Subject: Heavy robot arm for our rental cells

We rent handling cells to foundries and forges. For these we need a floor-mounted six-axis industrial robot arm with its own gripper, 400 a year. Customers run them in three shifts among dust and scale, then hand them back knocked about. A lost day costs us more than a dear part, so treat this as a premium product.

The arm must reach 2.55 m from its column's axis to the wrist centre, and carry 500 kg on the tool flange, gripper included. The work weighs up to 350 kg, with the load's centre of gravity up to 250 mm in front of the flange and 100 mm off its axis. Stations stand all round the column, so there can be no dead sector. A quarter turn, loaded and stretched out, may take 2.5 s. Our fixtures have 2 mm of lead-in.

The castings are held by two pairs of opposed pads, 221.5 mm apart and each true to 1 mm. The pairs lie 227 mm apart sideways and 24 mm in depth. On each side one pad is set back by 17 mm, and every pad has a locating hole for a 26 mm pin. A burst air hose must not drop the work.

It has to fit what we have:
- six M20 floor anchors in two rows 796 mm apart, at 448 mm pitch;
- tools to ISO 9409-1-200-12-M16;
- our cabinet, with six 400 V motor outputs and 24 V;
- 6 bar air and 24 V for the gripper, along our own hose pack.

The complete unit must stay under 3.5 t for our truck.

Exposed cables get torn off on these sites. With the drives dead and 24 V still on, a fitter must be able to free one axis at a time. Any motor should be replaceable on site without taking the rest of the arm apart.

---

**What 500 kg asks of each joint**

I start at the load and work back. Its centre lies 250 mm beyond the flange, and I put the flange 250 mm from the wrist centre. The bend axis therefore carries 500 × 9.81 × 0.51 = 2.5 kN m, and so does the roll axis when the wrist is bent square. At the elbow the lever is 1.57 m, or 7.7 kN m before the forearm's own weight. At the shoulder it is 2.64 m, or 13 kN m. With the arm's weight, and 400 kg in the gripper for margin, I estimate 10.4 kN m at the elbow and 24 kN m at the shoulder.

The reach is split into a 410 mm shoulder offset, a 1,075 mm lower arm and a forearm of 1,056 mm with a 165 mm offset, which is 1,069 mm from elbow to wrist. The shoulder stops at 85° forward, so the reach is 410 + 1,071 + 1,069 = 2,550 mm.

I consider driving the elbow from the frame through a parallelogram, which keeps a motor off the arm. Its bars would limit the elbow, and I want that to fold from +60° to −180° so that the arm also works close in and behind itself. The elbow motor goes on the elbow.

**Holding up the shoulder**

Without help the shoulder needs 24 kN m. Through 329:1 that is 24,000 / (329 × 0.85) = 86 N m from the motor, and a reducer nearly twice the size. A balancer takes about half of that off the drive, at the price of its own weight. A gas cylinder would be slim, but it loses pressure in storage and needs charging gear on site. I take two nested steel springs in a can of 346 mm diameter. They pull on a 140 mm crank with 61 kN when the arm is upright and 105 kN at 85°. There the lever is 139.5 mm, so they give 14.7 kN m. The worst remainder is then an estimated 12.2 kN m, at 40°. A 48 N m motor, an 18:42 spur stage and a 141:1 cycloidal reducer rated at 13 kN m leave only 7% above that.

The balancer pulls 165 mm to one side of the reducer's output face. If the arm hung on that reducer alone, 105 × 0.165 = 17 kN m would tilt its bearings. So the lower arm is a fork. Its far leg runs on a spherical roller bearing in a bolted-on cheek, and that bearing's outer ring floats 2 mm each way so that only the reducer places the arm. Twelve M20 screws on a 270 mm circle hold the near leg: 12 × 190 kN × 0.15 × 0.135 m = 46 kN m by friction, against a drive peak of 25 kN m.

The elbow has the same motor and ratio with a hollow 12 kN m reducer. Its 10.4 kN m takes about 37 of the motor's 48 N m.

**All the way round, with cables inside**

A motor on the column's axis would block the way for cables. I set it 360 mm out, driving an idler and a centre wheel on a hollow reducer, 231:1 in all. The harness rises through a 76 mm sleeve to a clamp on a mast, so that its twist is spread over about half a metre.

A fixed stop would cost nearly 18° at each end, because stop and lug are 110 and 92 mm wide at a radius of about 330 mm. The stop is therefore a pin that rocks 22° each way in the base, and the axis turns ±180°.

For the quarter turn I estimate 7,600 kg m² at full stretch, of which the load is 500 × 3.05² = 4,650. With 17.5 kN m peak the arm reaches 75°/s in 0.57 s, so 90° takes about 1.8 s.

**The wrist**

I could keep motors 5 and 6 behind the elbow and drive the wrist by shafts inside the forearm tube. But two nested shafts over a metre long, with bevel gears at the wrist, would add twist and play, and the fixtures leave only 2 mm. Both motors go into the wrist, and only cables pass through the tube. Motor 5 sits in a closed bay without cooling air, so it gets a long stack. Its heat at the load's 19 of 23 N m is still to be worked out.

Axes 4 and 5 share one train of three spur stages, 141:1, which gives 3.3 and 3.0 kN m against the 2.5 kN m above. Axis 6 holds only the load's 100 mm offset, 500 × 9.81 × 0.1 = 0.5 kN m, and its 12 N m motor and 141:1 reducer give 1.4 kN m. The gears are 16MnCr5, hobbed and hardened, and their flanks are not ground. That costs play. Final pinions come in grades of tooth thickness and are matched to each housing, which I estimate leaves 2 to 4 arcmin at the joint.

The forearm tube is weakest just behind its front bearing, at 144 mm outside and 116 mm inside. Load and wrist bend it there with about 8.4 kN m, or 50 MPa, and an emergency stop may double that. The step there from 160 to 144 mm has a sharp corner, so it isn't shown that ductile iron takes this for years. The corner needs a fillet and a fatigue sum.

**A grip that outlives its air**

A 100 mm cylinder at 6 bar gives 4.7 kN, and nothing once the hose bursts. So each jaw is shut by a toggle with 105 mm links that stops 4.5° past centre, where the grip itself holds it shut.

A rigid toggle would turn 1 mm of casting error into either no grip or a stall. Each jaw's two pins therefore sit on stacks of eight disc springs, at about 1,250 N/mm a stack. They are preloaded by 2 mm and pressed 1.6 mm further by the work: 2 × 3.6 × 1.25 = 9 kN a jaw. If every pad is 1 mm out, this changes by about 2.3 kN.

**Making, wiring and building it**

At 400 a year, sand casting suits the large hollow bodies, in ductile iron, with covers in aluminium A356. Most joint faces are raised pads, so that only they are milled. The main shafts without teeth are turned from 42CrMo4. The gripper's frame is welded from 80 × 80 × 4 tube and S355 plate, and its links and blocks are milled from C45. Motors, reducers, bearings, seals, rails and cylinders are bought.

Two boards sit behind a plate at the rear of the base. One reads the six resolvers and counts turns on a cell while the mains are off, so a stored unit still knows where it stands. On the other a fitter frees a brake by holding that axis's button and an enabling button together.

The column is built first: reducer 1, ribbed housing, frame, and the base from below. Reducer 2, the lower arm and the balancer follow, then the far cheek, which is set to its bearing before its dowel holes are reamed. Forearm and wrist come next, then the harness and the gripper.

**Check against the brief**

- Reach 2.55 m: met, 2,550 mm.
- 500 kg on the flange: not shown yet. The shoulder is tightest, at an estimated 12.2 of 13 kN m, which must be worked out again from weighed castings and the new springs, then load-tested. The work and a gripper of about 120 kg make 470 kg. The gripper's covers, longer rails and bellows may add no more than the other 30 kg.
- No dead sector: met, ±180°.
- Quarter turn in 2.5 s: 1.8 s calculated, to be tested.
- 2 mm lead-in: to be tested. At 500 mm, 4 arcmin on axis 4 or 5 is 0.6 mm each, before any play in the other joints. That play and the arm's bending must be added up first.
- Pads: met. The shut pins stand 218.3 mm apart and yield 1.6 mm a side, which makes 221.5 mm; they match the 227, 24 and 17 mm and have 26 mm noses.
- Burst hose: the toggles hold by geometry, to be tested.
- Three shifts: missed for work at full stretch. At 85° the outer spring sees about 800 MPa, and I expect only some hundred thousand strokes there, against millions to 60°. Both springs need thicker wire and more coils, worked out for millions of strokes to 85°, which makes the can longer and heavier. The elbow also lifts full load at 38°/s continuously, and at 55°/s only for single strokes. Gears, reducers and bearings have no life calculation yet, and need one.
- Under 3.5 t: open until the changes are drawn and the arm is weighed. The pieces come to about 3.1 t, which is over my own budget of 2,850 kg. The stronger springs, their longer can and the cable covers come on top, and must stay within the 0.4 t that is left.
- Anchors: met, with six 24 mm holes at 448 mm pitch in rows 796 mm apart.
- Gripper's air and 24 V: met. At 6 bar a cylinder gives 4.7 kN and needs 2.8, and the valve block has both inlets.
- Cabinet: its six motor outputs fit in number. I have yet to ask the buyer whether they give up to 13 A, and whether there is 5.5 A at 24 V and an input for the arm's RS-485 link; to be tested.
- Flange: met, with twelve M16 threads on 200 mm, the 125 mm recess and the standard's rim of 250 mm. A rim of 230 mm would take only tools that centre in the recess. The rim's rear edge stays 224 mm from the bend axis, and the fork's cheeks reach out 209 mm beside it, which leaves 15 mm.
- Cables: missed in part. The main harness runs inside the arm or between its legs, but its stretch over the frame's deck, short tails at motors 1 to 4 and the gripper's own hoses and leads lie open. Steel covers must go over all of these, and their clearance to the moving arm and jaws has to be checked.
- One axis freed at a time: met, with 24 V on and the arm propped, or it drops.
- Motor change: met for motors 1 to 5, with the arm propped, covers off and, for motors 2 to 5, the gear oil drained. Missed for motor 6: its lead has no plug at the motor, so it must be drawn out through the forearm tube. That lead needs a plug pair under the wrist's cable cover, where room has to be found.
- Dust: missed for the gripper's rails, which lie open. They need bellows and more length for these to fold on. Missed too for the balancer's can: two M12 jack holes go right through its lid and lie open, and each needs a set screw in sealant. The toggles' pins turn in bare steel bores, and need sealed bushes. The arm's joints and shafts are sealed, and a wiper in the mouth of the balancer's rod guide keeps off the scale that the rod would else draw into its bushes; to be tested.
- Price: not costed.

The frame, forearm tube and tilt housing have thick places that may hold shrinkage voids, so I will have their first castings radiographed.

I have yet to draw the changes named above, so the model below is still without them. They all hold up its release.

design.py (build123d, millimetres) builds the pieces and their assembly, and ends with product, the parts list, where each made piece names the folder of its shop programs. Its other words: bodies: what moves as one, the first standing still; joins: how the copies of a body hold; followers: pushed along until they touch; springs: their two ends; order: each copy with the way it comes from, and how far; show: about six seconds of the product at work; stands: false if it is held, hung or bolted down; mounted: what a wall, door or bench holds; pushed: stays until it is moved on; yearly: how many are made in a year; spec: the ratings, loads, sizes and flows of such a product; drives: what moves each axis; tools: tool points with their payload; harnesses: wires and cables with their ends, holds and runs, cut to length; tolerances: datums, sizes and fits that matter, by piece. Part 1 of 6:

FILE: design.py
"""Six-axis industrial arm, 2.55 m reach and 500 kg payload, with a toggle-clamp gripper.

The robot faces -x. Castings are drawn in their link's frame, with the lower arm upright and the forearm level.
"""
import math
from collections import defaultdict
from functools import cache
from typing import NamedTuple

from build123d import *


# ---------------------------------------------------------------- kinds of feature

PITCH = {3: 0.5, 4: 0.7, 5: 0.8, 6: 1, 8: 1.25, 10: 1.5, 12: 1.75, 16: 2, 20: 2.5, 24: 3}  # ISO 261 coarse
CLEARANCE = {3: 3.4, 4: 4.5, 5: 5.5, 6: 6.6, 8: 9, 10: 11, 12: 13.5, 16: 17.5, 20: 22, 24: 25}  # ISO 273
CAP_HEAD = {3: (5.5, 2.5), 4: (7, 3), 5: (8.5, 4), 6: (10, 5), 8: (13, 6), 10: (16, 8), 12: (18, 10), 16: (24, 14), 20: (30, 17)}  # ISO 4762: head, key
COUNTERBORE = {4: 8, 5: 10, 6: 11, 8: 15, 10: 18, 12: 20, 16: 26, 20: 33, 24: 50}
WAYS = {"+X": (1, 0, 0), "-X": (-1, 0, 0), "+Y": (0, 1, 0), "-Y": (0, -1, 0), "+Z": (0, 0, 1), "-Z": (0, 0, -1)}
HOME = Location()
CENTRE = ((0, 0),)
HANGING = (Align.CENTER, Align.CENTER, Align.MAX)
SLIP, MILLED_SLIP = 0.04, 0.2  # come off turned and milled spigots
PRESS, HEAVY_PRESS, PIN_PRESS = 0.05, 0.08, 0.11  # go on pressed shanks
SHRINK = {24: 0.04, 16: 0.03}  # on the shanks of pinions, which go chilled into their motors' warmed shafts
SNUG, LARGE_SNUG = 0.02, 0.06  # interference of bearing seats, under 150 and from 150 on
DOWEL_GRIP = 0.04  # an m6 pin in a hole reamed under size
DIAMOND_PLAY, DIAMOND_LAND, DIAMOND_WAIST = 0.05, 0.18, 0.7  # off a diamond pin's head; its lands and its width, as shares of its diameter
THIN_CORD, THICK_CORD = 1.5, 3  # O-rings
CORNER_GLAND, FACE_GLAND = 1.4, 0.8  # chamfer or depth for each mm of cord: 18 and 20 % squeeze
PLUG_SIZE, PLUG_PITCH = 16, 1.5
LEDGE = 5  # a joint face stands this far over its casting's edge, where the clamps bear
CAST_BEVEL = 1  # on cast edges beside a cut, which a hand meets
SMALLEST_CORE = 70  # smaller bores are cast solid


class Side(NamedTuple):
    """A face that looks along an axis. Spots on it are (y, z), (x, z) or (x, y), counted from its centre."""
    way: str
    at: float
    centre: tuple = (0, 0)
    lean: float = 0  # about y

    @property
    def normal(self):
        return Vector(WAYS[self.way]).rotate(Axis.Y, self.lean)

    def point(self, spot=(0, 0)):
        xyz = [self.centre[0] + spot[0], self.centre[1] + spot[1]]
        xyz.insert("XYZ".index(self.way[1]), self.at)
        return Vector(xyz).rotate(Axis.Y, self.lean)

    def plane(self, spot=(0, 0)):
        across = Vector(0, 1, 0) if self.way[1] == "X" else Vector(1, 0, 0).rotate(Axis.Y, self.lean)
        return Plane(self.point(spot), across, self.normal)

    def place(self, spot=(0, 0)):
        return self.plane(spot).location

    def out(self, by):
        return self._replace(at=self.at + by * (1 if self.way[0] == "+" else -1))

    def back(self, by=0):
        """The face on the other side of a wall of that thickness."""
        return self.out(-by)._replace(way=("-" if self.way[0] == "+" else "+") + self.way[1])

    def about(self, *centre):
        return self._replace(centre=centre)


class Holes(NamedTuple):
    """Drilled holes. tap: depth of thread; head: diameter and height of a counterbore above the side."""
    side: Side
    spots: tuple
    d: float
    depth: float
    tap: float = 0
    head: tuple = ()
    ream: bool = False
    through: bool = False
    fine_pitch: float = 0

    @property
    def pitch(self):
        return self.fine_pitch or PITCH[self.d]


class Bore(NamedTuple):
    """A milled seat. open: what is already free in its floor; lead: its lead-in chamfer; ground: a fit too large for the boring head."""
    side: Side
    d: float
    depth: float
    open: float = 0
    lead: float = 1
    through: bool = False
    ground: bool = False


class Bolts(NamedTuple):
    """A screwed joint: the heads bear on the side, sunk so far, and the thread starts grip below it."""
    side: Side
    spots: tuple
    size: int
    length: float
    grip: float
    sunk: float = 0
    wall: float = 0  # of the tapped piece, where the thread goes right through

    @property
    def clear(self):
        head = (COUNTERBORE[self.size], self.sunk) if self.sunk else ()
        return Holes(self.side, self.spots, CLEARANCE[self.size], self.grip, head=head, through=True)

    @property
    def tapped(self):
        face, pitch = self.side.out(-self.grip), PITCH[self.size]
        if self.wall:
            return Holes(face, self.spots, self.size, self.wall, tap=self.wall, through=True)
        tap = math.ceil(self.length - self.grip + 1.6 * pitch)
        return Holes(face, self.spots, self.size, tap + math.ceil(2 * pitch), tap=tap)


class Teeth(NamedTuple):
    """Involute spur teeth between two heights; play: how much thinner they are cut, in modules."""
    module: float
    count: int
    low: float
    high: float
    shift: float = 0
    play: float = 0.04
    pressure: float = 20

    @property
    def tip(self):
        return self.module * (self.count + 2 + 2 * self.shift)

    @property
    def backlash(self):
        return self.play * self.module


class Turned(NamedTuple):
    """A round piece along z from start: steps (diameter, length) or cones (diameter, diameter, length)."""
    start: float
    outside: tuple
    inside: tuple = ()
    edge: float = 0.5

    @property
    def end(self):
        return self.start + sum(step[-1] for step in self.outside)

    def line(self, inner=False):
        """The corners (radius, z) of the outside or the bore, with every standing edge chamfered."""
        steps, way = (self.inside, -1) if inner else (self.outside, 1)
        if not steps:
            return [(0, self.start), (0, self.end)]
        points, z = [], self.start
        for k, step in enumerate(steps):
            first, last, top = step[0] / 2, step[-2] / 2, z + step[-1]
            rise = way * (first - steps[k - 1][-2] / 2) if k else math.inf
            fall = way * (last - steps[k + 1][0] / 2) if k + 1 < len(steps) else math.inf
            edge = self.edge if first == last else 0
            points += [(first - way * edge, z), (first, z + edge)] if 0 < edge < rise else [(first, z)]
            points += [(last, top - edge), (last - way * edge, top)] if 0 < edge < fall else [(last, top)]
            z = top
        return [p for p, before in zip(points, [None] + points) if p != before]


def pilot(side, d, depth, free=0, cord=0):
    """An H7 recess that centres a unit; with a cord, its chamfer is the gland of an O-ring."""
    return Bore(side, d, depth, free, round(CORNER_GLAND * cord, 1) or 1, ground=True)


def bearing_seat(side, d, depth, free=0):
    return Bore(side, d - (LARGE_SNUG if d >= 150 else SNUG), depth, free, ground=d > 100)


def dowel_seats(side, spots, d, depth):
    return Holes(side, spots, d - DOWEL_GRIP, depth, ream=True)


def seal_seat(side, d, depth, free=0):
    """A lip seal's seat, under the gland of an O-ring that seals on the face."""
    gland = round(FACE_GLAND * THICK_CORD, 1)
    return Bore(side, d + 2 + 2 * THICK_CORD, gland, d * (free > 0), 0), Bore(side.out(-gland), d, depth, free)


def oil_ports(side, spots, depth, tap=0):
    """Tapped for DIN 906 and DIN 908 plugs, right through unless the thread's depth is given."""
    return Holes(side, spots, PLUG_SIZE, depth, tap or depth, through=not tap, fine_pitch=PLUG_PITCH)


def zero_seat(side, depth=8, through=False):
    """Each axis has a pair of these, one on each link, which the two pins of the setting gauge enter at its zero."""
    return Holes(side, CENTRE, 8, depth, ream=True, through=through)


def stop_face(centre, angle, radius, y, way):
    """A face along a radius about a level joint; "+Z" looks the way that angles grow."""
    along, _, across = Vector(centre[0], 0, centre[1]).rotate(Axis.Y, angle)
    return Side(way, across, (along + radius, y), -angle)


def polar(radius, angle):
    return radius * math.cos(math.radians(angle)), radius * math.sin(math.radians(angle))


def ring(circle, count, start=0):
    return tuple(polar(circle / 2, start + 360 * k / count) for k in range(count))


def grid(first, second):
    return tuple((u, v) for u in first for v in second)


def both_sides(half):
    """An outline that is symmetric about its first coordinate's axis."""
    return (*half, *((p[0], -p[1], *p[2:]) for p in reversed(half) if p[1]))


def outline(side, corners, smooth=False):
    """A sketch on a side: a closed spline, or a polygon whose corners may carry a radius."""
    plane = side.plane()
    points = [plane.to_local_coords(side.point(c)) for c in corners]
    points = [Vector(p.X, p.Y) for p in points]
    with BuildSketch(plane) as sketch:
        with BuildLine():
            if smooth:
                add(Edge.make_spline(points, periodic=True, parameters=list(range(len(points) + 1))))
            else:
                Polyline(points, close=True)
        make_face()
        for point, corner in zip(points, corners):
            if len(corner) > 2:
                fillet(sketch.vertices().sort_by_distance(point)[0], corner[2])
    return sketch.sketch.face()


def slab(side, corners, depth, mode=Mode.ADD, smooth=False):
    extrude(outline(side, corners, smooth), depth, dir=-side.normal, mode=mode)


def blend(sections, mode=Mode.ADD, smooth=False, ruled=True):
    add(Solid.make_loft([outline(side, corners, smooth).outer_wire() for side, corners in sections], ruled), mode=mode)


def oblong(u0, u1, v0, v1, radius=0):
    return tuple((u, v, radius) if radius else (u, v) for u, v in ((u0, v0), (u1, v0), (u1, v1), (u0, v1)))


def bevelled(side, box, depth, bevel, stock=0):
    """A pad over u0, u1, v0, v1 with a bevel round its face."""
    u0, u1, v0, v1 = box
    face, foot = oblong(u0 + bevel, u1 - bevel, v0 + bevel, v1 - bevel, 3), oblong(*box, 3 + bevel)
    blend([(side.out(stock), face)] * (stock > 0) + [(side, face), (side.out(-bevel), foot), (side.out(-depth), foot)])


def block(x0, x1, y0, y1, z0, z1, mode=Mode.ADD):
    slab(Side("+Z", z1), oblong(x0, x1, y0, y1), z1 - z0, mode)


def boss(side, d, depth, spots=CENTRE, mode=Mode.ADD, foot=None):
    """Round bosses from a side inward; foot: their diameter at that depth."""
    with Locations(*[side.place(spot) for spot in spots]):
        if foot is None:
            Cylinder(d / 2, depth, align=HANGING, mode=mode)
        else:
            Cone(foot / 2, d / 2, depth, align=HANGING, mode=mode)


def sink(side, d, depth, spots=CENTRE, foot=None):
    boss(side, d, depth, spots, Mode.SUBTRACT, foot)


def spin(corners, side=Side("+Z", 0), mode=Mode.ADD):
    """Revolves corners (radius, height above the side) about the side's normal."""
    plane = side.plane()
    revolve(side.place() * outline(Side("-Y", 0), corners), Axis(plane.origin, plane.z_dir), mode=mode)


def tube(bore, d, low, high, mode=Mode.ADD):
    spin(oblong(bore / 2, d / 2, low, high), mode=mode)


def sector(side, inner, outer, first, last, depth):
    """A curved rib about the side's centre, between two angles."""
    plane, middle = side.plane(), (first + last) / 2
    arcs = [[plane.to_local_coords(side.point(polar(r, a))) for a in (first, middle, last)] for r in (inner, outer)]
    with BuildSketch(plane) as sketch:
        with BuildLine():
            for arc in arcs:
                ThreePointArc([(p.X, p.Y) for p in arc])
            for k in (0, 2):
                Line([(arc[k].X, arc[k].Y) for arc in arcs])
        make_face()
    extrude(sketch.sketch, depth, dir=-side.normal)


def machine(features, stock=0):
    """Cuts seats and holes; with stock, only cores the large seats, as they are cast."""
    for f in features:
        if isinstance(f, Bore) and stock:
            if f.d >= SMALLEST_CORE and f.depth + stock > 0:
                sink(f.side.out(stock), f.d - 2 * stock, f.depth + 2 * stock * f.through)
        elif isinstance(f, Bore):
            mouth = [(f.d / 2, -f.lead), (f.d / 2 + f.lead, 0)] if f.lead else [(f.d / 2, 0)]
            spin([(0, 0), (0, -f.depth), (f.d / 2, -f.depth), *mouth], f.side, Mode.SUBTRACT)
        elif not stock:
            depth = f.depth + f.through
            corners = [(0, -depth), (f.d / 2, -depth), (f.d / 2, 0)]
            if f.tap and not f.through:
                core = (f.d - f.pitch) / 2
                corners[1:2] = [(core, -depth), (core, -f.tap), (f.d / 2, -f.tap)]
            corners += [(f.head[0] / 2, 0), (f.head[0] / 2, f.head[1]), (0, f.head[1])] if f.head else [(0, 0)]
            hole = Solid.revolve(outline(Side("-Y", 0), corners), 360, Axis.Z)
            add([f.side.place(spot) * hole for spot in f.spots], mode=Mode.SUBTRACT)


def turn(shape):
    spin(shape.line() + shape.line(inner=True)[::-1])


def cut_teeth(teeth):
    """Cuts the gaps of a spur gear; one tooth stands on +x."""
    m, z, pressure = teeth.module, teeth.count, math.radians(teeth.pressure)
    base, root, over = m * z / 2 * math.cos(pressure), m * (z / 2 - 1.25 + teeth.shift), teeth.tip / 2 + 0.1 * m
    thick = m * (math.pi / 2 + 2 * teeth.shift * math.tan(pressure)) - teeth.backlash

    def half_gap(radius):
        roll = math.acos(min(1, base / radius))
        return math.degrees(math.pi / z - thick / (m * z) - math.tan(pressure) + pressure + math.tan(roll) - roll)

    first = max(base, root)
    radii = [first + (over - first) * share for share in (0, 0.08, 0.3, 0.6, 1)]
    step, edges = 360 / z, []
    for middle in (step * (k + 0.5) for k in range(z)):
        for hand in (1, -1):
            edges.append(Edge.make_spline([Vector(polar(r, middle + hand * half_gap(r))) for r in radii]))
            if root < base:
                edges.append(Edge.make_line(*(polar(r, middle + hand * half_gap(r)) for r in (root, base))))
        edges.append(Edge.make_three_point_arc(*(polar(root, middle + hand * half_gap(root)) for hand in (1, 0, -1))))
        edges.append(Edge.make_line(polar(over, middle + half_gap(over)), polar(over, middle + step - half_gap(over))))
    gaps = Face(Wire.make_circle(over + m), [Wire(edges)])
    extrude(Pos(0, 0, teeth.low) * gaps, teeth.high - teeth.low, dir=(0, 0, 1), mode=Mode.SUBTRACT, clean=False)


def centres(one, other):
    return one.module * (one.count + other.count) / 2


def meshed(turned, one, other, toward):
    """How far the other gear is turned, if it lies toward that angle from one that is turned so far."""
    return toward + 180 + 180 / other.count - (turned - toward) * one.count / other.count


# ---------------------------------------------------------------- axes

PLATE_T = 50
SHOULDER_AT = (-410, PLATE_T + 780)
ARM_LENGTH, ELBOW_OFFSET, FOREARM_LENGTH, WRIST_LENGTH = 1075, 165, 1056, 250
POSE = {"swing": 1.5, "shoulder": 53.9, "elbow": 9.2, "roll": 0, "bend": -59.1, "turn": 0}  # forward and down count up
TRAVEL = {"swing": (-180, 180), "shoulder": (-60, 85), "elbow": (-180, 60), "roll": (-300, 300), "bend": (-100, 100), "turn": (-360, 360)}

SWING = Rot(0, 0, POSE["swing"])
SHOULDER = SWING * Pos(SHOULDER_AT[0], 0, SHOULDER_AT[1]) * Rot(0, -POSE["shoulder"], 0)
ELBOW = SHOULDER * Pos(0, 0, ARM_LENGTH) * Rot(0, -POSE["elbow"], 0)
ROLL = ELBOW * Pos(-FOREARM_LENGTH, 0, ELBOW_OFFSET)
BEND = ROLL * Rot(0, -POSE["bend"], 0)
TOOL = BEND * Pos(-WRIST_LENGTH, 0, 0) * Rot(0, -90, 0)  # z out of the flange, x along the gripper


# ---------------------------------------------------------------- bought drives

class Motor(NamedTuple):
    """An AC servo with brake and resolver: flange on z = 0, shaft toward +z, connectors on +x."""
    name: str
    rating: str
    side: float
    length: float
    circle: float
    screw: int
    spigot: float
    shaft: tuple  # diameter, length, bore for the pinion
    kg: float
    wiring: str = "sockets"
    stator: tuple = (0.58, 0.6)  # its bore as a share of its diameter, and its end as a share of the motor's length
    tail: float = 28  # diameter of the shaft in brake and resolver

    @property
    def shield(self):
        """From the flange to the rear bearing shield."""
        return round(self.stator[1] * self.length)

    @property
    def bolts(self):
        grip = 20 if self.screw > 8 else 13
        return Bolts(Side("-Z", -grip), ring(self.circle, 4, 45), self.screw, 35 if self.screw > 8 else 25, grip)

    def seat(self, side, wall=0):
        """The spigot's recess and the tapped holes that it needs."""
        return pilot(side, self.spigot, SPIGOT_T + 1, cord=THIN_CORD), self.bolts._replace(side=side.out(self.bolts.grip), wall=wall).tapped


class Reducer(NamedTuple):
    """A cycloidal reducer with its own main bearings: output face on z = 0, input toward +z."""
    name: str
    rating: str
    ratio: float
    case: tuple  # steps, from the output end
    carrier: tuple  # diameter, length
    circle: float
    screw: int
    shaft: tuple  # diameter, bore, seat for the input wheel, end
    kg: float
    mouth: float = 0  # in the carrier's face: an anvil passes it and backs the shaft while the input wheel is pressed in

    @property
    def spots(self):
        return tuple(polar(self.circle / 2, post + step) for post in (60, 180, 300) for step in (-22.5, -7.5, 7.5, 22.5))


SPIGOT_T, PINION_DEPTH, CASE_GAP, PILOT_T, WHEEL_SHANK, KEYED_SHANK = 4, 35, 8, 4, 30, 50
MAIN_MOTOR = Motor("Main motor", "6.5 kW 36 Nm", 195, 275, 215, 12, 180, (40, 12, 24), 32, tail=40)
LONG_MOTOR = MAIN_MOTOR._replace(name="Long motor", rating="8 kW 48 Nm", length=340, kg=40)
ROLL_MOTOR = Motor("Roll motor", "4.5 kW 25 Nm", 180, 240, 200, 12, 130, (38, 77, 16), 24)
BEND_MOTOR = Motor("Bend motor", "4 kW 23 Nm", 140, 330, 145, 8, 110, (32, 34, 16), 22, stator=(0.64, 0.73))  # a long stack, as no air cools it
TURN_MOTOR = Motor("Turn motor", "3 kW 12 Nm", 120, 210, 130, 8, 110, (28, 12, 16), 10, "outlet")
MOTOR_CORNER, MOTOR_BEVEL = ((0.5, 0.25), (0.47, 0.29), (0.39, 0.29)), 9  # half the pocket along each corner, in shares of the side; the end cap's edge
SOCKET_BOX, SOCKET_PITCH, SOCKET_T, SOCKET_FROM_END = 34, 40, 12, 45  # M23 outlets of the large motors
HEADER_BOX, HEADER_PITCH, HEADER_Z = 16, 44, -40  # header of motor 5 and lead outlet of motor 6
SWING_REDUCER = Reducer("Swing reducer", "hollow, 7 kNm", 33, ((480, 58), (520, 29), (410, 73)), (330, 168), 250, 20, (134, 92, 110, 197), 160, 108)
SHOULDER_REDUCER = Reducer("Shoulder reducer", "13 kNm", 141, ((440, 26), (490, 26), (436, 106)), (370, 166), 270, 20, (78, 54, 66, 194), 175, 68)
ELBOW_REDUCER = Reducer("Elbow reducer", "hollow, 12 kNm", 141, ((392, 30), (440, 24), (388, 88)), (340, 132), 264, 16, (78, 54, 66, 134), 115, 68)
TURN_REDUCER = Reducer("Turn reducer", "1.4 kNm", 141, ((200, 40), (160, 65)), (130, 92), 104, 8, (24, 0, 16, 101), 16)
TURN_KEY = (5, 5, 25, 5, 116)  # DIN 6885: motor 6 slides by hand over its reducer's keyed shaft

# Bore, outside, width: ISO 355, ISO 15, ISO 1206 and DIN 3760
BEARINGS = {
    "Idler bearing": ("double-row ball bearing 3206", 30, 62, 24), "Support bearing": ("sealed spherical roller bearing BS2-2212-2RS", 60, 110, 34),
    "Tube bearing": ("taper roller bearing 32932", 160, 220, 38), "Wheel bearing": ("taper roller bearing 32928", 140, 190, 32),
    "Tilt bearing": ("taper roller bearing 32020", 100, 150, 32), "Shaft bearing": ("taper roller bearing 30305", 25, 62, 18),
    "Trunnion bearing": ("sealed spherical roller bearing BS2-2210-2RS", 50, 90, 28),  # 108 kN static, twice its share of the balancer
}
SUPPORT_W = BEARINGS["Support bearing"][3]
PINION_BEARING = (42, 52, 20)  # NK 42/20: its needles run on the pinion's journal, and the teeth pass through it
SHIMS, SHIM_T = {"Shaft shim": (50, 62), "Tube shim": (205, 220), "Tilt shim": (135, 150)}, 1  # chosen to preload each pair of taper bearings
SEALS = {"Tube seal": (190, 220, 15), "Wheel seal": (130, 160, 12), "Tilt seal": (90, 120, 12),
         "Swing sleeve seal": (85, 110, 12), "Elbow sleeve seal": (50, 68, 8), "Roll sleeve seal": (45, 60, 8)}
PLUGS = {"Collar plug": (12, 3), "Socket plug": (10, 0)}  # DIN 908, DIN 906: thread's length, collar
ROD_BUSH = (55.08, 60, 30)
ROD_WIPER = (55, 65, 7)  # in front of the outer bush

# ---------------------------------------------------------------- gears

# No machine here grinds flanks, so each mesh is hobbed with play for 0.1 % of growth and wheels 0.1 out of round from the quench.
# Seats and journals are then ground true to the pitch circle
MAIN_PINION_TEETH = Teeth(2, 18, 25, 55)
ELBOW_PINION_TEETH = MAIN_PINION_TEETH._replace(low=159, high=189)
IDLER_TEETH, SWING_WHEEL_TEETH, INPUT_WHEEL_TEETH = Teeth(2, 108, 0, 28, play=0.06), Teeth(2, 126, 0, 28, play=0.07), Teeth(2, 42, 0, 28)
MAIN_PINION = Turned(-20, ((24 + SHRINK[24], 32), (30, 13), (MAIN_PINION_TEETH.tip, 30)))
PINION_BEARING_Y = 118
ELBOW_PINION = Turned(-20, ((24 + SHRINK[24], 32), (29, 104), (PINION_BEARING[0] - SNUG, 22), (PINION_BEARING[0] - SNUG, 40, 2), (40, 1), (30, 18), (ELBOW_PINION_TEETH.tip, 30)))
IDLER = Turned(0, ((IDLER_TEETH.tip, 28),), ((62 - SNUG, 24), (56, 4)))
IDLER_PIN = Turned(-18, ((24 + PRESS, 18), (38, 4), (30 + SNUG / 2, 24), (30 - SLIP, 20)))
SWING_WHEEL = Turned(-WHEEL_SHANK + 1, ((110 + HEAVY_PRESS, WHEEL_SHANK - 1), (SWING_WHEEL_TEETH.tip, 28)), ((92, WHEEL_SHANK + 19), (140, 8)))
SWING_WHEEL_BOLTS = Bolts(Side("+Z", 20), ring(122, 8), 6, 30, 20)
INPUT_WHEEL = Turned(-KEYED_SHANK + 1, ((66 + HEAVY_PRESS, KEYED_SHANK - 1), (INPUT_WHEEL_TEETH.tip, 28)), ((54, KEYED_SHANK + 27),))
INPUT_KEY = (10, 6, 40, 29.3, -25)  # DIN 6885-3: width, height, length; radius of its floor, z
MOTOR_OFFSET = centres(MAIN_PINION_TEETH, INPUT_WHEEL_TEETH)
IDLER_AT = (0, -centres(SWING_WHEEL_TEETH, IDLER_TEETH))
SWING_MOTOR_AT = (0, IDLER_AT[1] - centres(IDLER_TEETH, MAIN_PINION_TEETH))

# Axes 4 and 5 share one train of three stages: z up from its wall, x from the output toward the motor.
TRAIN_FLOOR, TRAIN_ROOF, HUB_FACE = 34, 120, -20
# The last mesh is cut with 0.24 of backlash and keeps 0.04 at least. Third pinions come in grades of tooth thickness, and one is chosen
# for each housing to leave just that at the wheel's highest place: 2 to 4 arcmin at the joint round a turn.
OUTPUT_TEETH, THIRD_PINION_TEETH = Teeth(4, 71, 37, 89, -0.3, 0.045, 25), Teeth(4, 13, 36, 91, 0.3, 0.015, 25)
SECOND_WHEEL_TEETH, SECOND_PINION_TEETH = Teeth(3, 67, 91, 117, -0.3), Teeth(3, 13, 90, 118, 0.3, 0.02)
FIRST_WHEEL_TEETH, FIRST_PINION_TEETH = Teeth(1.5, 70, 38, 56, -0.3), Teeth(1.5, 14, 36, 58, 0.3)
THIRD_SHAFT_X = centres(OUTPUT_TEETH, THIRD_PINION_TEETH)
SECOND_SHAFT_X = THIRD_SHAFT_X + centres(SECOND_WHEEL_TEETH, SECOND_PINION_TEETH)
TRAIN_MOTOR_X = SECOND_SHAFT_X - centres(FIRST_WHEEL_TEETH, FIRST_PINION_TEETH)
TRAIN_ROOMS = ((0, 298), (THIRD_SHAFT_X, 214), (SECOND_SHAFT_X, 118))  # place, diameter
# The hub's seal land, hardened and plunge-ground, passes the bearing with 5 to spare, and enters the lip with a 20 degree cone.
OUTPUT_WHEEL = Turned(HUB_FACE - 5, ((70 - SLIP, 5), (125, 130, 7), (130, 14), (140 + SNUG, 33), (152, 3), (OUTPUT_TEETH.tip, 52)), ((50, 75), (230, 39)), 1)
OUTPUT_BOLTS = Bolts(Side("+Z", 50), ring(100, 4, 15) + ring(100, 4, 75), 12, 85, 70)
OUTPUT_DOWELS = Holes(OUTPUT_BOLTS.side, ring(100, 4, 45), 16, OUTPUT_BOLTS.grip, ream=True, through=True)  # for spring pins
OUTPUT_CUTS = (OUTPUT_BOLTS.clear, OUTPUT_DOWELS)
THIRD_SHAFT = Turned(17, ((25 + SNUG, 17), (34, 2), (THIRD_PINION_TEETH.tip, 55), (40 + 1.4 * PRESS, 29), (25 + SNUG, 17)))
SECOND_SHAFT = Turned(17, ((25 + SNUG, 18), (28 + PRESS, 25), (33, 30), (SECOND_PINION_TEETH.tip, 28), (33, 2), (25 + SNUG, 17)))
SECOND_WHEEL = Turned(SECOND_WHEEL_TEETH.low, ((SECOND_WHEEL_TEETH.tip, 26), (60, 2)), ((40, 28),))
FIRST_WHEEL = Turned(TRAIN_FLOOR, ((44, 4), (FIRST_WHEEL_TEETH.tip, 18), (44, 4)), ((28, 26),))
# The motors' shafts reach up to the first pinion's teeth, so that its shank stands out no further than they do.
# For the bend that is left, its flanks taper by 0.033 toward the motor and are crowned by 0.005. They are drawn straight
FIRST_PINION = Turned(2, ((16 + SHRINK[16], 32), (18, 2), (FIRST_PINION_TEETH.tip, 22)))
THIRD_KEY, SECOND_KEY = (12, 8, 25, 15, 105.5), (8, 7, 18, 10, 47)  # DIN 6885

# ---------------------------------------------------------------- floor plate and base

FLOOR_PLATE = both_sides(((-482, 378), (-430, 430), (486, 430), (538, 378)))
ANCHOR_HOLES = Holes(Side("+Z", PLATE_T), grid((-420, 28, 476), (-398, 398)), 24, PLATE_T, through=True)
BASE_HALF = 370
BASE_FOOT = ((-409, 100), (-378, 185), (-334, 255), (-294, 298), (-251, 332), (-200, 358), (-153, BASE_HALF), (430, BASE_HALF))
BASE_LEVELS = ((58, 1), (132, 1), (150, 0.95))  # z, share of the foot's outline
BASE_CROWN = (186, ((-228, 56), (-212, 104), (-187, 143), (-165, 167), (-140, 186), (-112, 203), (-80, 225), (430, 225)))
BASE_NECK = ((0, 150), (222, 150), (222, 223), (191, 223, 5), (183, 260), (0, 260))
BASE_FEET = (((-375, 180), (-290, 295), (-200, 352), (-135, 362), (-135, 240), (-280, 150)), oblong(135, 365, 250, 362, 10))
BASE_BOLTS = Bolts(Side("+Z", 122), tuple((x, hand * y) for x, y in ((-305, 215), (-205, 300), (200, 310), (310, 310)) for hand in (1, -1)), 24, 110, 72, 3, PLATE_T)
BOLT_POCKETS = (((-400, 215), (-310, 150, 40), (-140, 280, 30), (-150, 380), (-300, 380)), ((135, 380), (165, 255, 30), (365, 255, 20), (365, 380)))
BASE_HOLLOWS = (oblong(-120, 120, 182, 278, 25), oblong(185, 362, 78, 232, 25), ((-362, 10, 15), (-185, 10, 15), (-165, 125, 15), (-335, 125, 15)),
                ((-215, 140, 12), (-135, 140, 12), (-135, 225, 12), (-215, 180, 12)))
BASE_POCKETS = (*both_sides(((-255, 250), (-112, 318), (112, 318), (255, 303), (150, 165))), (-38, 322), (38, 322))
BOX_TOP, BOX_LEAN, BOX_WALL, BOX_BEVEL = 254, 15, 10, 18
BOX_SIDE = ((372, 58), (372, 132), (428, 236), (440, BOX_TOP), (800, BOX_TOP), (800, 58))
BOX_SECTION = ((-BASE_HALF, 58), (BASE_HALF, 58), (BASE_HALF, 232), (BASE_HALF - 22, BOX_TOP), (22 - BASE_HALF, BOX_TOP), (-BASE_HALF, 232))
BOX_FACE = Side("+X", 631, (0, 332), BOX_LEAN)
BOX_MOUTH = oblong(-335, 335, -72, 72, 20)
SEAL_STRIP_W, SEAL_STRIP_T, PANEL_REBATE = 6, 3, BOX_FACE.out(-2)  # the plate seats on iron and squeezes the foam by a third
REBATE_PLAN = tuple((u + math.copysign(SEAL_STRIP_W, u), v + math.copysign(SEAL_STRIP_W, v), r) for u, v, r in BOX_MOUTH)
TUNNEL_HALF, TUNNEL_ROOF = 60, 196
BUSH_HOLE, BUSH_T = 40, 18  # split rubber bushes that grip the cables
BULKHEAD = Side("+X", 280, (0, 141))  # shuts the box off from the open room under axis 1
BULKHEAD_HOLE = Holes(BULKHEAD, CENTRE, BUSH_HOLE, BUSH_T, through=True)
NECK_TOP = Side("+Z", 260)
SWING_OUTPUT = NECK_TOP.out(-PILOT_T)
SWING_CARRIER_BOLTS = Bolts(Side("-Z", 226), SWING_REDUCER.spots, 20, 60, 30, 2)
STOP_SIDE, STOP_T, STOP_WASHER_T, STOP_TILT, STOP_PIVOT_D = Side("-Y", -350, (0, 112)), 40, 3, 22, 25
STOP_PIN = ((45, -44, 40), (45, 67), (33, 236, 12), (55, 274), (55, 282), (-55, 282), (-55, 274), (-33, 236, 12), (-45, 67), (-45, -44, 40))
STOP_PIVOT = dowel_seats(STOP_SIDE._replace(at=-BASE_HALF), CENTRE, STOP_PIVOT_D, 84)
STOP_EYE = Bore(STOP_SIDE, STOP_PIVOT_D + 0.1, STOP_T, through=True)
CLAMP_L, CLAMP_W, CLAMP_H, CLAMP_PITCH = 72, 30, 46, 54  # DIN 3015
CLAMP_SPOTS, CLAMP_GRIP = grid((0,), (-CLAMP_PITCH / 2, CLAMP_PITCH / 2)), CLAMP_H - 7
CLAMP_HOLES = (Bolts(Side("+Z", CLAMP_GRIP), CLAMP_SPOTS, 6, 50, CLAMP_GRIP, 7).clear,)
BASE_CLAMP = Side("-Z", 165, (340, 0))
BASE_CLAMP_BOLTS = Bolts(BASE_CLAMP.back(38), CLAMP_SPOTS, 6, 80, 38, 8)  # from outside, into the clamp's tapped lower half
BASE_CLAMP_WAYS, BONDED_SEAL = BASE_CLAMP_BOLTS.clear._replace(head=(13, BASE_CLAMP_BOLTS.sunk)), (6.7, 11, 1)  # a seal under each head
HUNG_CLAMP_HOLES = (Holes(Side("-Z", 0), CLAMP_SPOTS, CLEARANCE[6], 30), Holes(Side("-Z", 30), CLAMP_SPOTS, 6, CLAMP_H - 30, CLAMP_H - 30, through=True))
ZERO_PAD, SWING_ZERO = Side("+Z", 184), (-325, 0)

PANEL_T = 3  # the connector plate and all on it
PANEL = oblong(-356, 356, -93, 93, 22)
PANEL_BOLTS = Bolts(BOX_FACE.out(PANEL_T), grid((-320, -160, 0, 160, 320), (-83, 83)), 6, 12, PANEL_T)
POWER_AT, SIGNAL_AT, EARTH_SPOTS = (0, 0), (-80, 25), ((80, -40), (-80, -50))  # one earth stud for the supply, one for the motors
POWER_CUTOUT, SIGNAL_HOLE = oblong(-42, 42, -18, 18, 3), 20
POWER_BOLTS = Bolts(BOX_FACE.out(PANEL_T + 4), grid((-50, 50), (-16, 16)), 4, 14, 4 + PANEL_T)
SIGNAL_BOLTS = Bolts(BOX_FACE.out(PANEL_T + 3), tuple((SIGNAL_AT[0] + u, SIGNAL_AT[1] + v) for u, v in ring(34, 4, 45)), 3, 6, 3, wall=PANEL_T)
LUG_T, LOCK_WASHER_T = 1, 0.7
NUTS = {"Earth nut": (6, 10, 5.2, 0), "Lock nut M4": (4, 7, 3.2, 1.8), "Lock nut M10": (10, 16, 8.4, 3)}  # ISO 4032, ISO 10511: thread, flats, height, collar
EARTH_BOLT = Bolts(BOX_FACE.out(PANEL_T), EARTH_SPOTS, 6, 20, PANEL_T)
EARTH_LUG = BOX_FACE.back().out(LOCK_WASHER_T + NUTS["Earth nut"][2])  # between two nuts
EARTH_BOSS_D, EARTH_BOSS_T = 20, 6  # left bare of paint
BASE_EARTH = Side("+X", 390, (-200, 106))
BASE_EARTH_BOLT = Bolts(BASE_EARTH.out(LUG_T + LOCK_WASHER_T), CENTRE, 6, 12, LUG_T + LOCK_WASHER_T)
BOARD_T, BOARD_HOLE, STANDOFF_D, STANDOFF_T = 1.6, 3.2, 4.2, 8
BOARDS = {"Measurement board": ((-220, 0), 170, 100), "Brake release board": ((225, 0), 200, 50)}  # place, length, width
BUTTON_SPOTS = grid(range(-77, 56, 22), (0,))  # the enabling button, and one for each axis
BUTTON_HOLE, SWITCH_H = 12, 5.1
BUTTON_GUARD_T, BUTTON_GUARD = 10, oblong(-103, 81, -15, 15, 5)
BUTTON_GUARD_FACE = BOX_FACE.out(PANEL_T + BUTTON_GUARD_T).about(BOARDS["Brake release board"][0][0], BOX_FACE.centre[1])
BUTTON_GUARD_BOLTS = Bolts(BUTTON_GUARD_FACE, grid((-95, 73), (0,)), 4, 14, BUTTON_GUARD_T, wall=PANEL_T)
BUTTON_GUARD_CUTS = (Holes(BUTTON_GUARD_FACE, BUTTON_SPOTS, 18, BUTTON_GUARD_T, through=True), BUTTON_GUARD_BOLTS.clear)  # only a finger reaches a button
PANEL_THREADS = (SIGNAL_BOLTS.tapped, BUTTON_GUARD_BOLTS.tapped)

SWING_SEAL_SEAT = seal_seat(SWING_OUTPUT, *SEALS["Swing sleeve seal"][1:], 96)
BASE_CUTS = (
    pilot(NECK_TOP, SWING_REDUCER.carrier[0], PILOT_T, 110), *SWING_SEAL_SEAT, Bore(SWING_OUTPUT.out(-14), 96, 18, lead=0, through=True),
    BASE_BOLTS.clear, SWING_CARRIER_BOLTS.clear, BASE_CLAMP_WAYS, PANEL_BOLTS.tapped, STOP_PIVOT, BULKHEAD_HOLE, BASE_EARTH_BOLT.tapped,
)

# ---------------------------------------------------------------- axis 1 and frame

HOUSING_D, HOUSING_FOOT, HOUSING_TOP, HOUSING_RIM = 596, Side("-Z", 351), Side("+Z", 449), 16
RIB_COUNT, POCKET_W = 24, 33
POCKET = ((264, 340), (264, 398), (298, 433), (310, 433), (310, 340))  # radius, z
HOUSING_LOBE = ((-177, -200), (-165, -400, 30), (165, -400, 30), (177, -200))
LUG_HALF, LUG_REACH, LUG_TOP = 46, 345, 423
SWING_CASE_BOLTS = Bolts(HOUSING_TOP.out(-20), ring(450, RIB_COUNT, 7.5), 16, 100, 78, 20)
FRAME_BOLTS = Bolts(HOUSING_FOOT.out(-18), tuple(s for s in ring(558, RIB_COUNT) if s[1] > -250), 16, 100, 80, 18)
LOBE_BOLTS = Bolts(HOUSING_TOP.back(7), tuple((hand * x, y) for x, y in ((45, -380), (100, -345), (145, -300)) for hand in (1, -1)), 8, 20, 7, 8)
FRAME_DOWELS = (polar(254, 0), polar(254, 180))  # a round pin and a diamond pin
HOUSING_CUTS = (
    pilot(HOUSING_FOOT, SWING_REDUCER.case[2][0], 75, 330, THICK_CORD), FRAME_BOLTS.clear, LOBE_BOLTS.clear, SWING_CASE_BOLTS.clear,
    Holes(HOUSING_TOP, (IDLER_AT,), 24, 21, ream=True), dowel_seats(HOUSING_TOP, FRAME_DOWELS, 16, 22),
)

DECK = Side("+Z", 505)
FRAME_FOOT = HOUSING_TOP.back()
FRAME_RING_D, FRAME_RING_T = 650, 27
DECK_PLAN = ((-205, -235), (-168, -470, 20), (168, -470, 20), (240, -215), (304, -105), (322, 0), (304, 105), (250, 205), (186, 262), (186, 300), (-440, 300), (-440, -100))
DECK_BEVEL, DECK_FACE = 14, ((-191, -235), (-156, -456, 10), (157, -456, 10), (227, -210), (297, -105), *DECK_PLAN[5:])
CHEEK_FACE, CHEEK_INSIDE = Side("-Y", -235, SHOULDER_AT), Side("+Y", -75, SHOULDER_AT)
CHEEK_D, CHEEK_EDGE = 574, 22
CHEEK_SKIRT = ((-450, 451), (-620, 634), (-410, 830), (-195, 983), (-159, 977), (-120, 896), (-120, 451))
CHEEK_SKIRT_FACE = ((-414, 451), (-604, 649), *CHEEK_SKIRT[2:])
SKIRT_HOLLOW = ((-470, DECK.at), (-560, 610), (-410, 780), (-145, 780), (-145, DECK.at))
CHEEK_GALLERY = (140, 255, 14, 346, 86)  # cored oil room: radii, angles, width
CHEEK_LUMP = ((-552, 1050), (-558, 1086, 15), (-520, 1119, 40), (-422, 1119, 10), (-408, 1090), (-480, 1082))
CHEEK_LUMP_FACE = ((-545, 1054), (-550, 1084, 12), (-517, 1112, 34), (-427, 1112, 6), (-416, 1090), (-480, 1082))
WALL_TOP, WALL_T = 817, 32
WALL_PLAN = ((-125, -235), (112, -235), (164, -215), (206, -150), (259, -105), (295, -105), (295, -50), (262, -50), (178, -126), (142, -187), (105, -203), (-125, -203))
WALL_CREST = ((-125, 800), (-125, 905), (-92, 856, 60), (17, 837), (30, 824), (103, WALL_TOP), (103, 800))
WALL_PADS, WALL_PAD_HOLES = (-120, 120), (720, 769)  # for the lifting pockets
BALANCER_Y, BALANCER_PIVOT, BALANCER_HALF, EAR_T = 150, (395, 700), 196, 55
NEAR_EAR = Side("-Y", BALANCER_Y - BALANCER_HALF - 4 - EAR_T, BALANCER_PIVOT)
FAR_EAR = Side("+Y", BALANCER_Y + BALANCER_HALF + 4 + EAR_T, BALANCER_PIVOT)
EAR = ((262, 596), (353, 596), (353, 630), (447, 630, 72), (447, 776, 72), (353, 776), (353, WALL_TOP), (262, WALL_TOP))
TRUNNION_D, TRUNNION_HEAD = 58, (68, 3)
EAR_BORES = {ear: (Bore(ear, TRUNNION_HEAD[0] + MILLED_SLIP, TRUNNION_HEAD[1], lead=0), Bore(ear.out(-TRUNNION_HEAD[1]), TRUNNION_D, EAR_T - TRUNNION_HEAD[1], through=True))
             for ear in (NEAR_EAR, FAR_EAR)}
EAR_LOCKS = {ear: Holes(Side("-Z", 630), ((BALANCER_PIVOT[0], ear.out(-EAR_T / 2).at),), 10, 45, 45, through=True) for ear in EAR_BORES}  # set screws from below
MOTOR_WINDOW = oblong(-55, 55, 660, 795, 15)
SHOULDER_BUSH = CHEEK_FACE.about(-165, SHOULDER_AT[1])
SHOULDER_OUTPUT = Side("-Y", -15, SHOULDER_AT)
SHOULDER_CASE_BOLTS = Bolts(CHEEK_INSIDE.out(26), ring(464, 24, 7.5), 12, 45, 26)
MOTOR_PLATE_D, MOTOR_PLATE_T, MOTOR_PLATE_PILOT = 360, 26, 310
WHEEL_BULGE = (160, 90, 14)  # on the motor plate: foot, top, height
MOTOR_LAND = MOTOR_OFFSET - LONG_MOTOR.side / 2 - 2.5  # where the plate's milled face begins
TOOLING_PADS = ((0, -150), (0, 150), (150, 0))  # the casting rests on these while its back is milled
MOTOR_PLATE_SEAT = CHEEK_FACE.out(2)
MOTOR_PLATE_FACE = MOTOR_PLATE_SEAT.out(MOTOR_PLATE_T)
SHOULDER_MOTOR_SEAT = MOTOR_PLATE_FACE.about(SHOULDER_AT[0] + MOTOR_OFFSET, SHOULDER_AT[1])
MOTOR_PLATE_BOLTS = Bolts(MOTOR_PLATE_SEAT.out(15), ring(333, 8), 8, 30, 15, MOTOR_PLATE_T - 15)
SWING_MOTOR_SEAT = Side("+Z", 507, SWING_MOTOR_AT)
GEAR_ROOM_T = 37
GEAR_ROOMS = (((0, 0), 270), (IDLER_AT, 234), (SWING_MOTOR_AT, 56))
DECK_HOLLOWS = (oblong(-420, -310, -60, 260, 25), oblong(-130, 130, 150, 215, 25))
SUPPORT_SEAT, SUPPORT_SOLE = Side("+Z", 507), oblong(-296, 180, 286, 377, 6)
SUPPORT_BOLTS = Bolts(SUPPORT_SEAT.out(30), grid(range(-270, 151, 70), (306,)), 16, 55, 30, 2)  # the far cheek is bolted on
SUPPORT_DOWELS = grid((-165, 115), (310,))  # reamed through both once the cheek is set to its bearing
PULL_DOWEL = Turned(-50, ((16, 50),), edge=1)  # ISO 8735: drawn by its thread before the cheek comes off
PULL_THREAD = Holes(Side("+Z", 0), CENTRE, 8, 25, 16)
GUIDE_Y, GUIDE_T, CABLE_LANE = 49, 6, 78
GUIDE_BOLTS = Bolts(DECK.out(GUIDE_T), grid((-360, -290), (88,)), 10, 20, GUIDE_T)
GUIDE_SIDE, GUIDE_TOE = ((-385, 490), (-265, 490), (-265, 700), (-290, 800, 10), (-370, 800, 10), (-385, 700)), 108
GUIDE_CLAMP, GUIDE_SLOPE = Side("+Y", GUIDE_Y + GUIDE_T, (-330, 760)), 135
GUIDE_CLAMP_BOLTS = Bolts(GUIDE_CLAMP.out(CLAMP_GRIP), ring(CLAMP_PITCH, 2, GUIDE_SLOPE + 90), 6, 45, CLAMP_GRIP, wall=GUIDE_T)
# The mast holds the harness on axis 1, so high that it twists over half a metre
MAST_CLAMP, MAST_TOE = Side("+Y", -CLAMP_H / 2, (0, 660)), 30
MAST_Y = MAST_CLAMP.at - GUIDE_T
MAST_SIDE = ((65, 490), (135, 490), (135, 560), (45, 685, 10), (-42, 685, 10), (-42, 635, 10), (25, 635, 10), (65, 560))
MAST_BOLTS = Bolts(DECK.out(GUIDE_T), grid((80, 120), (12,)), 8, 16, GUIDE_T)
MAST_CLAMP_BOLTS = GUIDE_CLAMP_BOLTS._replace(side=MAST_CLAMP.out(CLAMP_GRIP), spots=ring(CLAMP_PITCH, 2))
SWING_FILL, SWING_DRAIN = oil_ports(DECK, ((80, -80),), 19), oil_ports(Side("+Y", 240), ((0, 28),), 75, 16)
SHOULDER_PORTS = oil_ports(MOTOR_PLATE_FACE, grid((0,), (-135, 135)), MOTOR_PLATE_T + PILOT_T)
CHEEK_LAND_D = SHOULDER_REDUCER.case[1][0] + 4
FRAME_STOPS, FRAME_STOP_H = ((252, 296, 3, 17), (252, 296, 235, 249)), 45  # cast lugs that the arm's dampers meet: radii, angles
FRAME_CUTS = (
    FRAME_BOLTS.tapped, LOBE_BOLTS.tapped, Holes(FRAME_FOOT, FRAME_DOWELS, 16, 22, ream=True), Bore(FRAME_FOOT.out(-GEAR_ROOM_T).about(*IDLER_AT), 30, 13),
    Bore(DECK, 90, 19, through=True), *MAIN_MOTOR.seat(SWING_MOTOR_SEAT), Bore(SWING_MOTOR_SEAT.out(-5), 48, 16, lead=0, through=True),
    SUPPORT_BOLTS.tapped, dowel_seats(SUPPORT_SEAT, SUPPORT_DOWELS, 16, 22), GUIDE_BOLTS.tapped, MAST_BOLTS.tapped, SWING_FILL,
    pilot(CHEEK_INSIDE, SHOULDER_REDUCER.case[2][0], 109, MOTOR_PLATE_PILOT, THICK_CORD), SHOULDER_CASE_BOLTS.tapped,
    pilot(MOTOR_PLATE_SEAT, MOTOR_PLATE_PILOT, 53, cord=THIN_CORD)._replace(through=True), MOTOR_PLATE_BOLTS.tapped, *EAR_BORES[NEAR_EAR],
    Holes(SHOULDER_BUSH, CENTRE, BUSH_HOLE, BUSH_T, through=True), Holes(Side("-Y", -243), grid(WALL_PADS, WALL_PAD_HOLES), 20, 30, 24),
)
MOTOR_PLATE_CUTS = (
    *LONG_MOTOR.seat(SHOULDER_MOTOR_SEAT), Bore(SHOULDER_MOTOR_SEAT.out(-5), 48, MOTOR_PLATE_T + PILOT_T - 5, lead=0, through=True),
    MOTOR_PLATE_BOLTS.clear, SHOULDER_PORTS,
)

SUPPORT_FACE, SUPPORT_WALL, SUPPORT_INSIDE = Side("+Y", 358, SHOULDER_AT), (336, 355, 378), 285
SUPPORT_SIDE = ((262, WALL_TOP), (150, WALL_TOP, 300), (-60, 845, 500), (-392, 938), (-518, 830), (-518, 680, 120), (-450, 585, 200), (-301, 509), (182, 509), (190, 552, 20), (262, 596))
SUPPORT_SWELL = ((280, 490), (280, 950), (-243, 950), (-246, 867), (-325, 848), (-325, 790), (-236, 713), (-233, 490))
SUPPORT_SWELL_FOOT = (*SUPPORT_SWELL[:2], (-300, 950), (-305, 880), (-336, 852), (-336, 785), (-306, 745), (-296, 490))
SUPPORT_CHIN = ((337, ((-517, 760), (-517, 700), (-462, 604), (-310, 516), (-305, 760))), (296, ((-517, 760), (-517, 545), (-484, 509), (-310, 509), (-440, 700))))
SUPPORT_SHAFT = Turned(210, ((80 + PIN_PRESS, 72), (86, 4), (69, 16), (60 + SNUG, SUPPORT_W)), edge=1)
SUPPORT_FLOAT = 2  # the bearing's outer ring slides so far each way, as the reducer places the arm
EYE_WASHER = (25, 72, 5)  # ISO 7093, holds the inner ring of both spherical bearings
SUPPORT_BOLT = Bolts(Side("+Z", SUPPORT_SHAFT.end + EYE_WASHER[2]), CENTRE, 24, 40, EYE_WASHER[2])
BEARING_CAP = Turned(SUPPORT_SHAFT.end + SUPPORT_FLOAT, ((110 - SLIP, 20), (138, 10), (78, 3)), edge=1)
BEARING_CAP_ROOM = Bore(Side("-Z", BEARING_CAP.start), 96, 21, lead=0)
BEARING_CAP_BOLTS = Bolts(Side("+Z", 362), ring(123, 4, 45), 6, 14, 4, 6)
SUPPORT_CUTS = (
    pilot(SUPPORT_FACE, 110 + SNUG, 58, 96), Bore(SUPPORT_FACE.out(-58), 96, 15, lead=0, through=True), BEARING_CAP_BOLTS._replace(side=SUPPORT_FACE.out(4)).tapped,
    *EAR_BORES[FAR_EAR], SUPPORT_BOLTS.clear, Holes(SUPPORT_SEAT.back(), SUPPORT_DOWELS, 16, 32, ream=True, through=True),
)

# ---------------------------------------------------------------- lower arm

# z; x of the front and rear; y of the near and far face; x where the near face ends in front, and the far face in front and behind
ARM_ROWS = (
    (-20, -214, 205, 0, 280, -200, -118, 190), (70, -257, 190, 0, 280, -226, -146, 176), (160, -279, 126, 0, 280, -232, -176, 112),
    (245, -286, 76, 0, 281, -224, -183, 61), (330, -281, 65, 4, 305, -206, -176, 50), (420, -267, 93, 38, 343, -190, -162, 77),
    (520, -250, 138, 114, 383, -190, -147, 108), (620, -238, 173, 194, 414, -210, -137, 129), (720, -235, 199, 256, 435, -225, -129, 145),
    (820, -235, 221, 304, 446, -226, -131, 158), (920, -238, 240, 316, 450, -229, -138, 171), (1020, -243, 247, 316, 450, -234, -145, 180),
    (1120, -245, 250, 316, 450, -236, -150, 186), (1220, -245, 250, 316, 450, -236, -152, 188),
)
ARM_WALL, CROTCH_Z, CROTCH_T, FORK = 12, 232, 20, (45, 195)
HUB_POCKET = oblong(44, 110, -44, 10, 8)  # radii, depths
# The balancer twists the far leg. So that leg is solid behind its pocket, and a haunch leads it into a rear wall that thickens toward the crotch
FAR_LEG_POCKET = ((-190, 195, 30), (-70, 195, 30), (-70, 70, 30), (-160, 70, 30))

NEAR_FILLET, FAR_FILLET, HAUNCH_R, HAUNCH_X = 12, 20, 90, -20
ARM_FLOOR = CROTCH_Z + CROTCH_T
ARM_ROOM = ((-400, ARM_FLOOR), (30, ARM_FLOOR, 25), (65, 360), (400, 360), (400, 862), (-400, 862))
ARM_HEAD = ((-300, -300), (300, -300), (300, 900), (250, 1016), (170, 1148), (0, 1200), (-165, 1158), (-246, 1012), (-300, 900))
FAR_LEG_TRIM = ((-400, -100), (400, -100), (400, 20), (190, 20), (140, -18), (-400, -18))
SHOULDER_HUB, SHOULDER_HUB_D = Side("-Y", -15 - PILOT_T), 426
ELBOW_OUTPUT = Side("-Y", 322)
ELBOW_HUB, ELBOW_HUB_D = ELBOW_OUTPUT.out(PILOT_T).about(0, ARM_LENGTH), 372
ELBOW_RIM = Side("+Y", 466, (0, ARM_LENGTH))
HEAD_SLOPE = ((450, 897), (410, 1075), (370, 1300), (470, 1300), (470, 897))  # y, z
SCOOP = (  # the hollow that the gear case swings through: y, outline
    (170, ((300, 600), (160, 603), (18, 602), (-91, 625), (-170, 694), (-196, 780), (-150, 880), (60, 950), (300, 900), (380, 740))),
    (248, ((300, 634), (160, 638), (20, 636), (-70, 655), (-138, 705), (-168, 775), (-128, 860), (60, 930), (300, 890), (370, 750))),
    (315, ((300, 738), (160, 742), (24, 738), (-50, 730), (-100, 750), (-125, 790), (-100, 845), (60, 910), (300, 880), (350, 800))),
)
SCOOP_PAD = ((-102, 850), (-108, 775, 40), (-45, 722, 60), (25, 745), (62, 770), (50, 850))
SCOOP_PAD_FACE = ((-94, 850), (-100, 779, 34), (-43, 731, 54), (21, 753), (44, 768), (42, 850))
ARM_LUG, ARM_LUG_FACE = (254, 333, 84, 143), Side("-Y", -70)  # carries the shoulder dampers on its ends: radii, angles
NEAR_PADS = ((0, 389), (-150, 389))
FAR_PADS = ((384, grid((48, -102), (480,))), (453, grid((48, -102), (782,))))
PAD_D, NEAR_PAD_Y, STRIP_Y, STRIP_Z = 44, 4, 106, 541
CRANK, CRANK_ANGLE, FAR_HUB_D = 140, -9, 150
EYE_SIDE = Side("+Y", 282, polar(CRANK, CRANK_ANGLE))
EYE_BOSS = Side("-Y", 178, EYE_SIDE.centre)  # reaches up to the balancer's eye
EYE_PIN_HEAD = (112, 10)
EYE_PIN_BOLTS = Bolts(Side("+Z", EYE_SIDE.at - 6), ring(97, 4, 45), 6, 14, 4, 6)
CROTCH_WINDOW = oblong(-150, HAUNCH_X, 48, 190, 20)
GUARD_X, GUARD_T, STRAPS = -120, 3, ((92, 305), (172, 466))  # 180 apart
GUARD_SIDE, GUARD_TOE = ((60, 200), (96, 200), (96, 275), (204, 490, 5), (172, 506, 5), (60, 283)), -210
GUARD_BOLTS = Bolts(Side("-Z", CROTCH_Z - GUARD_T), grid((-195, -170), (CABLE_LANE,)), 6, 16, GUARD_T, wall=CROTCH_T)
ARM_EARTH = Side("-Z", CROTCH_Z - EARTH_BOSS_T, (-185, 150))
ARM_EARTH_BOLT = BASE_EARTH_BOLT._replace(side=ARM_EARTH.out(BASE_EARTH_BOLT.grip))
SHOULDER_CARRIER_BOLTS = Bolts(Side("-Y", -154), SHOULDER_REDUCER.spots, 20, 180, 139)
ELBOW_CARRIER_BOLTS = Bolts(ELBOW_RIM._replace(at=ELBOW_OUTPUT.at + 30), ELBOW_REDUCER.spots, 16, 55, 30, 2)
ELBOW_COVER_D, ELBOW_COVER_T = 344, 4
ELBOW_COVER_BOLTS = Bolts(ELBOW_RIM.out(ELBOW_COVER_T), ring(322, 6), 6, 14, ELBOW_COVER_T)
ELBOW_STOPS, ELBOW_STOP_FACE = ((224, 296, 291, 298), (224, 296, 308, 316), (224, 248, 291, 316)), ELBOW_HUB._replace(at=248)  # two lugs and their web: radii, angles
DAMPERS, DAMPER_T, OVERTRAVEL = {"Damper": (60, 46), "Wrist damper": (32, 90)}, 24, 1.5  # pads that are squeezed between cast faces, so many degrees past each end of the travel
DAMPER_BOLTS = Bolts(Side("+Z", 8), grid((-17, 17), (0,)), 6, 20, 8, DAMPER_T - 8)
DAMPER_SEATS = (stop_face(CENTRE[0], ARM_LUG[2], 284, -47, "-Z"), stop_face(CENTRE[0], ARM_LUG[3], 284, -47, "+Z"),
                stop_face(ELBOW_HUB.centre, ELBOW_STOPS[0][2], 256, 272, "-Z"), stop_face(ELBOW_HUB.centre, ELBOW_STOPS[1][3], 256, 272, "+Z"))
DAMPER_THREADS = tuple(DAMPER_BOLTS._replace(side=seat.out(DAMPER_BOLTS.grip)).tapped for seat in DAMPER_SEATS)
ARM_PAD_HOLES = (
    Holes(Side("-Y", NEAR_PAD_Y), NEAR_PADS, 12, 20, 16), Holes(Side("-Y", STRIP_Y), grid((0, -150), (STRIP_Z,)), 12, 20, 16),
    *(Holes(Side("+Y", y), spots, 12, 20, 16) for y, spots in FAR_PADS),
)
ELBOW_SEAL_SEAT = seal_seat(ELBOW_HUB.out(-PILOT_T), *SEALS["Elbow sleeve seal"][1:])
ARM_CUTS = (
    pilot(SHOULDER_HUB, SHOULDER_REDUCER.carrier[0], PILOT_T), SHOULDER_CARRIER_BOLTS.tapped,
    pilot(ELBOW_HUB, ELBOW_REDUCER.carrier[0], PILOT_T), *ELBOW_SEAL_SEAT, Bore(ELBOW_HUB.out(-PILOT_T - 10), 60, 22, lead=0, through=True),
    ELBOW_CARRIER_BOLTS.clear, ELBOW_COVER_BOLTS.tapped,
    Bore(EYE_SIDE.about(0, 0), 80, 74), Bore(EYE_SIDE, EYE_PIN_HEAD[0] + 1, EYE_PIN_HEAD[1], 80, 0), Bore(EYE_SIDE.out(-EYE_PIN_HEAD[1]), 80, 94, through=True),
    EYE_PIN_BOLTS._replace(side=EYE_SIDE.out(-EYE_PIN_BOLTS.sunk)).tapped, GUARD_BOLTS.tapped, ARM_EARTH_BOLT.tapped,
)


# ---------------------------------------------------------------- balancer

def balancer_line(shoulder):
    """Length and slope of the line from the balancer's pivot to its eye."""
    eye = polar(CRANK, CRANK_ANGLE + shoulder)
    run, rise = BALANCER_PIVOT[0] - SHOULDER_AT[0] - eye[0], SHOULDER_AT[1] + eye[1] - BALANCER_PIVOT[1]
    return math.hypot(run, rise), math.degrees(math.atan2(rise, run))


EYE_REACH, BALANCER_SLOPE = balancer_line(POSE["shoulder"])
BALANCER = SWING * Pos(BALANCER_PIVOT[0], BALANCER_Y, BALANCER_PIVOT[1]) * Rot(0, BALANCER_SLOPE, 0)  # x to the rear
CAN_D, CAN_BORE, CAN_NOSE, CAN_FLOOR, CAN_RIM = 346, 316, Side("-X", -207), -182, Side("+X", 466)
CAN_HEAD = ((0, -203), (120, -203), (166, -197), (179, -178), (179, -108), (CAN_D / 2, -101))  # radius, x
CAN_LUG = ((-190, 120), (-186, 196), (-117, 196), (-103, 176), (-103, 120))
COLLAR_GAPS, COLLAR_GAP = (42, 138, 222, 318), (Side("+X", -100), 3.5, 55)  # angles; side, half angle, length
CAN_LID = ((0, 466), (170, 466), (170.3, 471), (CAN_D / 2, 471), (CAN_D / 2 - 0.2, 475), (153, 489), (103, 492), (100, 515), (95, 520), (0, 520))
CAN_BOLTS = Bolts(CAN_RIM.out(6), ring(328, 8, 22.5), 6, 16, 6, 16)
JACK_HOLES = Holes(CAN_RIM.back(), ring(240, 2), 12, 27, 27, through=True)  # two screws here take the springs' force off the eye for a change
SPRING_STEP = 15  # the inner spring stands on the spigots that centre the outer one
ROD_GUIDE = Turned(0, ((80 + HEAVY_PRESS, 57), (78, 103)), (ROD_WIPER[1:], ROD_BUSH[1:], (57, 100 - ROD_WIPER[2]), ROD_BUSH[1:]), 1)
CAN_PADS, CAN_PAD = (Side("+Y", BALANCER_HALF), Side("-Y", -BALANCER_HALF)), (-62, 72, -55, 55)
TRUNNION_SEATS = tuple(bearing_seat(pad, *BEARINGS["Trunnion bearing"][2:]) for pad in CAN_PADS)
CAN_GREASE_WAYS = Holes(Side("-Z", CAN_PAD[2]), [(0, seat.side.out(-seat.depth / 2).at) for seat in TRUNNION_SEATS], 8, 10, 10, through=True, fine_pitch=1)  # to the bearings' grooves
CAN_CUTS = (
    Bore(CAN_NOSE, 80, ROD_GUIDE.outside[0][1], through=True), CAN_BOLTS.tapped, CAN_GREASE_WAYS,
    *TRUNNION_SEATS, *(Bore(seat.side.out(-seat.depth), 80, 2, lead=0) for seat in TRUNNION_SEATS),
)
TRUNNION = Turned(-EAR_T - 32, ((50 - SNUG, 28.2), (TRUNNION_D + HEAVY_PRESS, 27.3), (52, 8), (TRUNNION_D + HEAVY_PRESS, 20.5), TRUNNION_HEAD))
LOCK_SCREW = Turned(-40, ((7, 5), (10, 35)))  # ISO 4028: its dog stands in the trunnion's groove
PULLER_HOLE = Holes(Side("+Z", 0), CENTRE, 10, 20, 16)
EYE_D, EYE_T, EYE_NECK = 200, 50, Side("+X", 115)
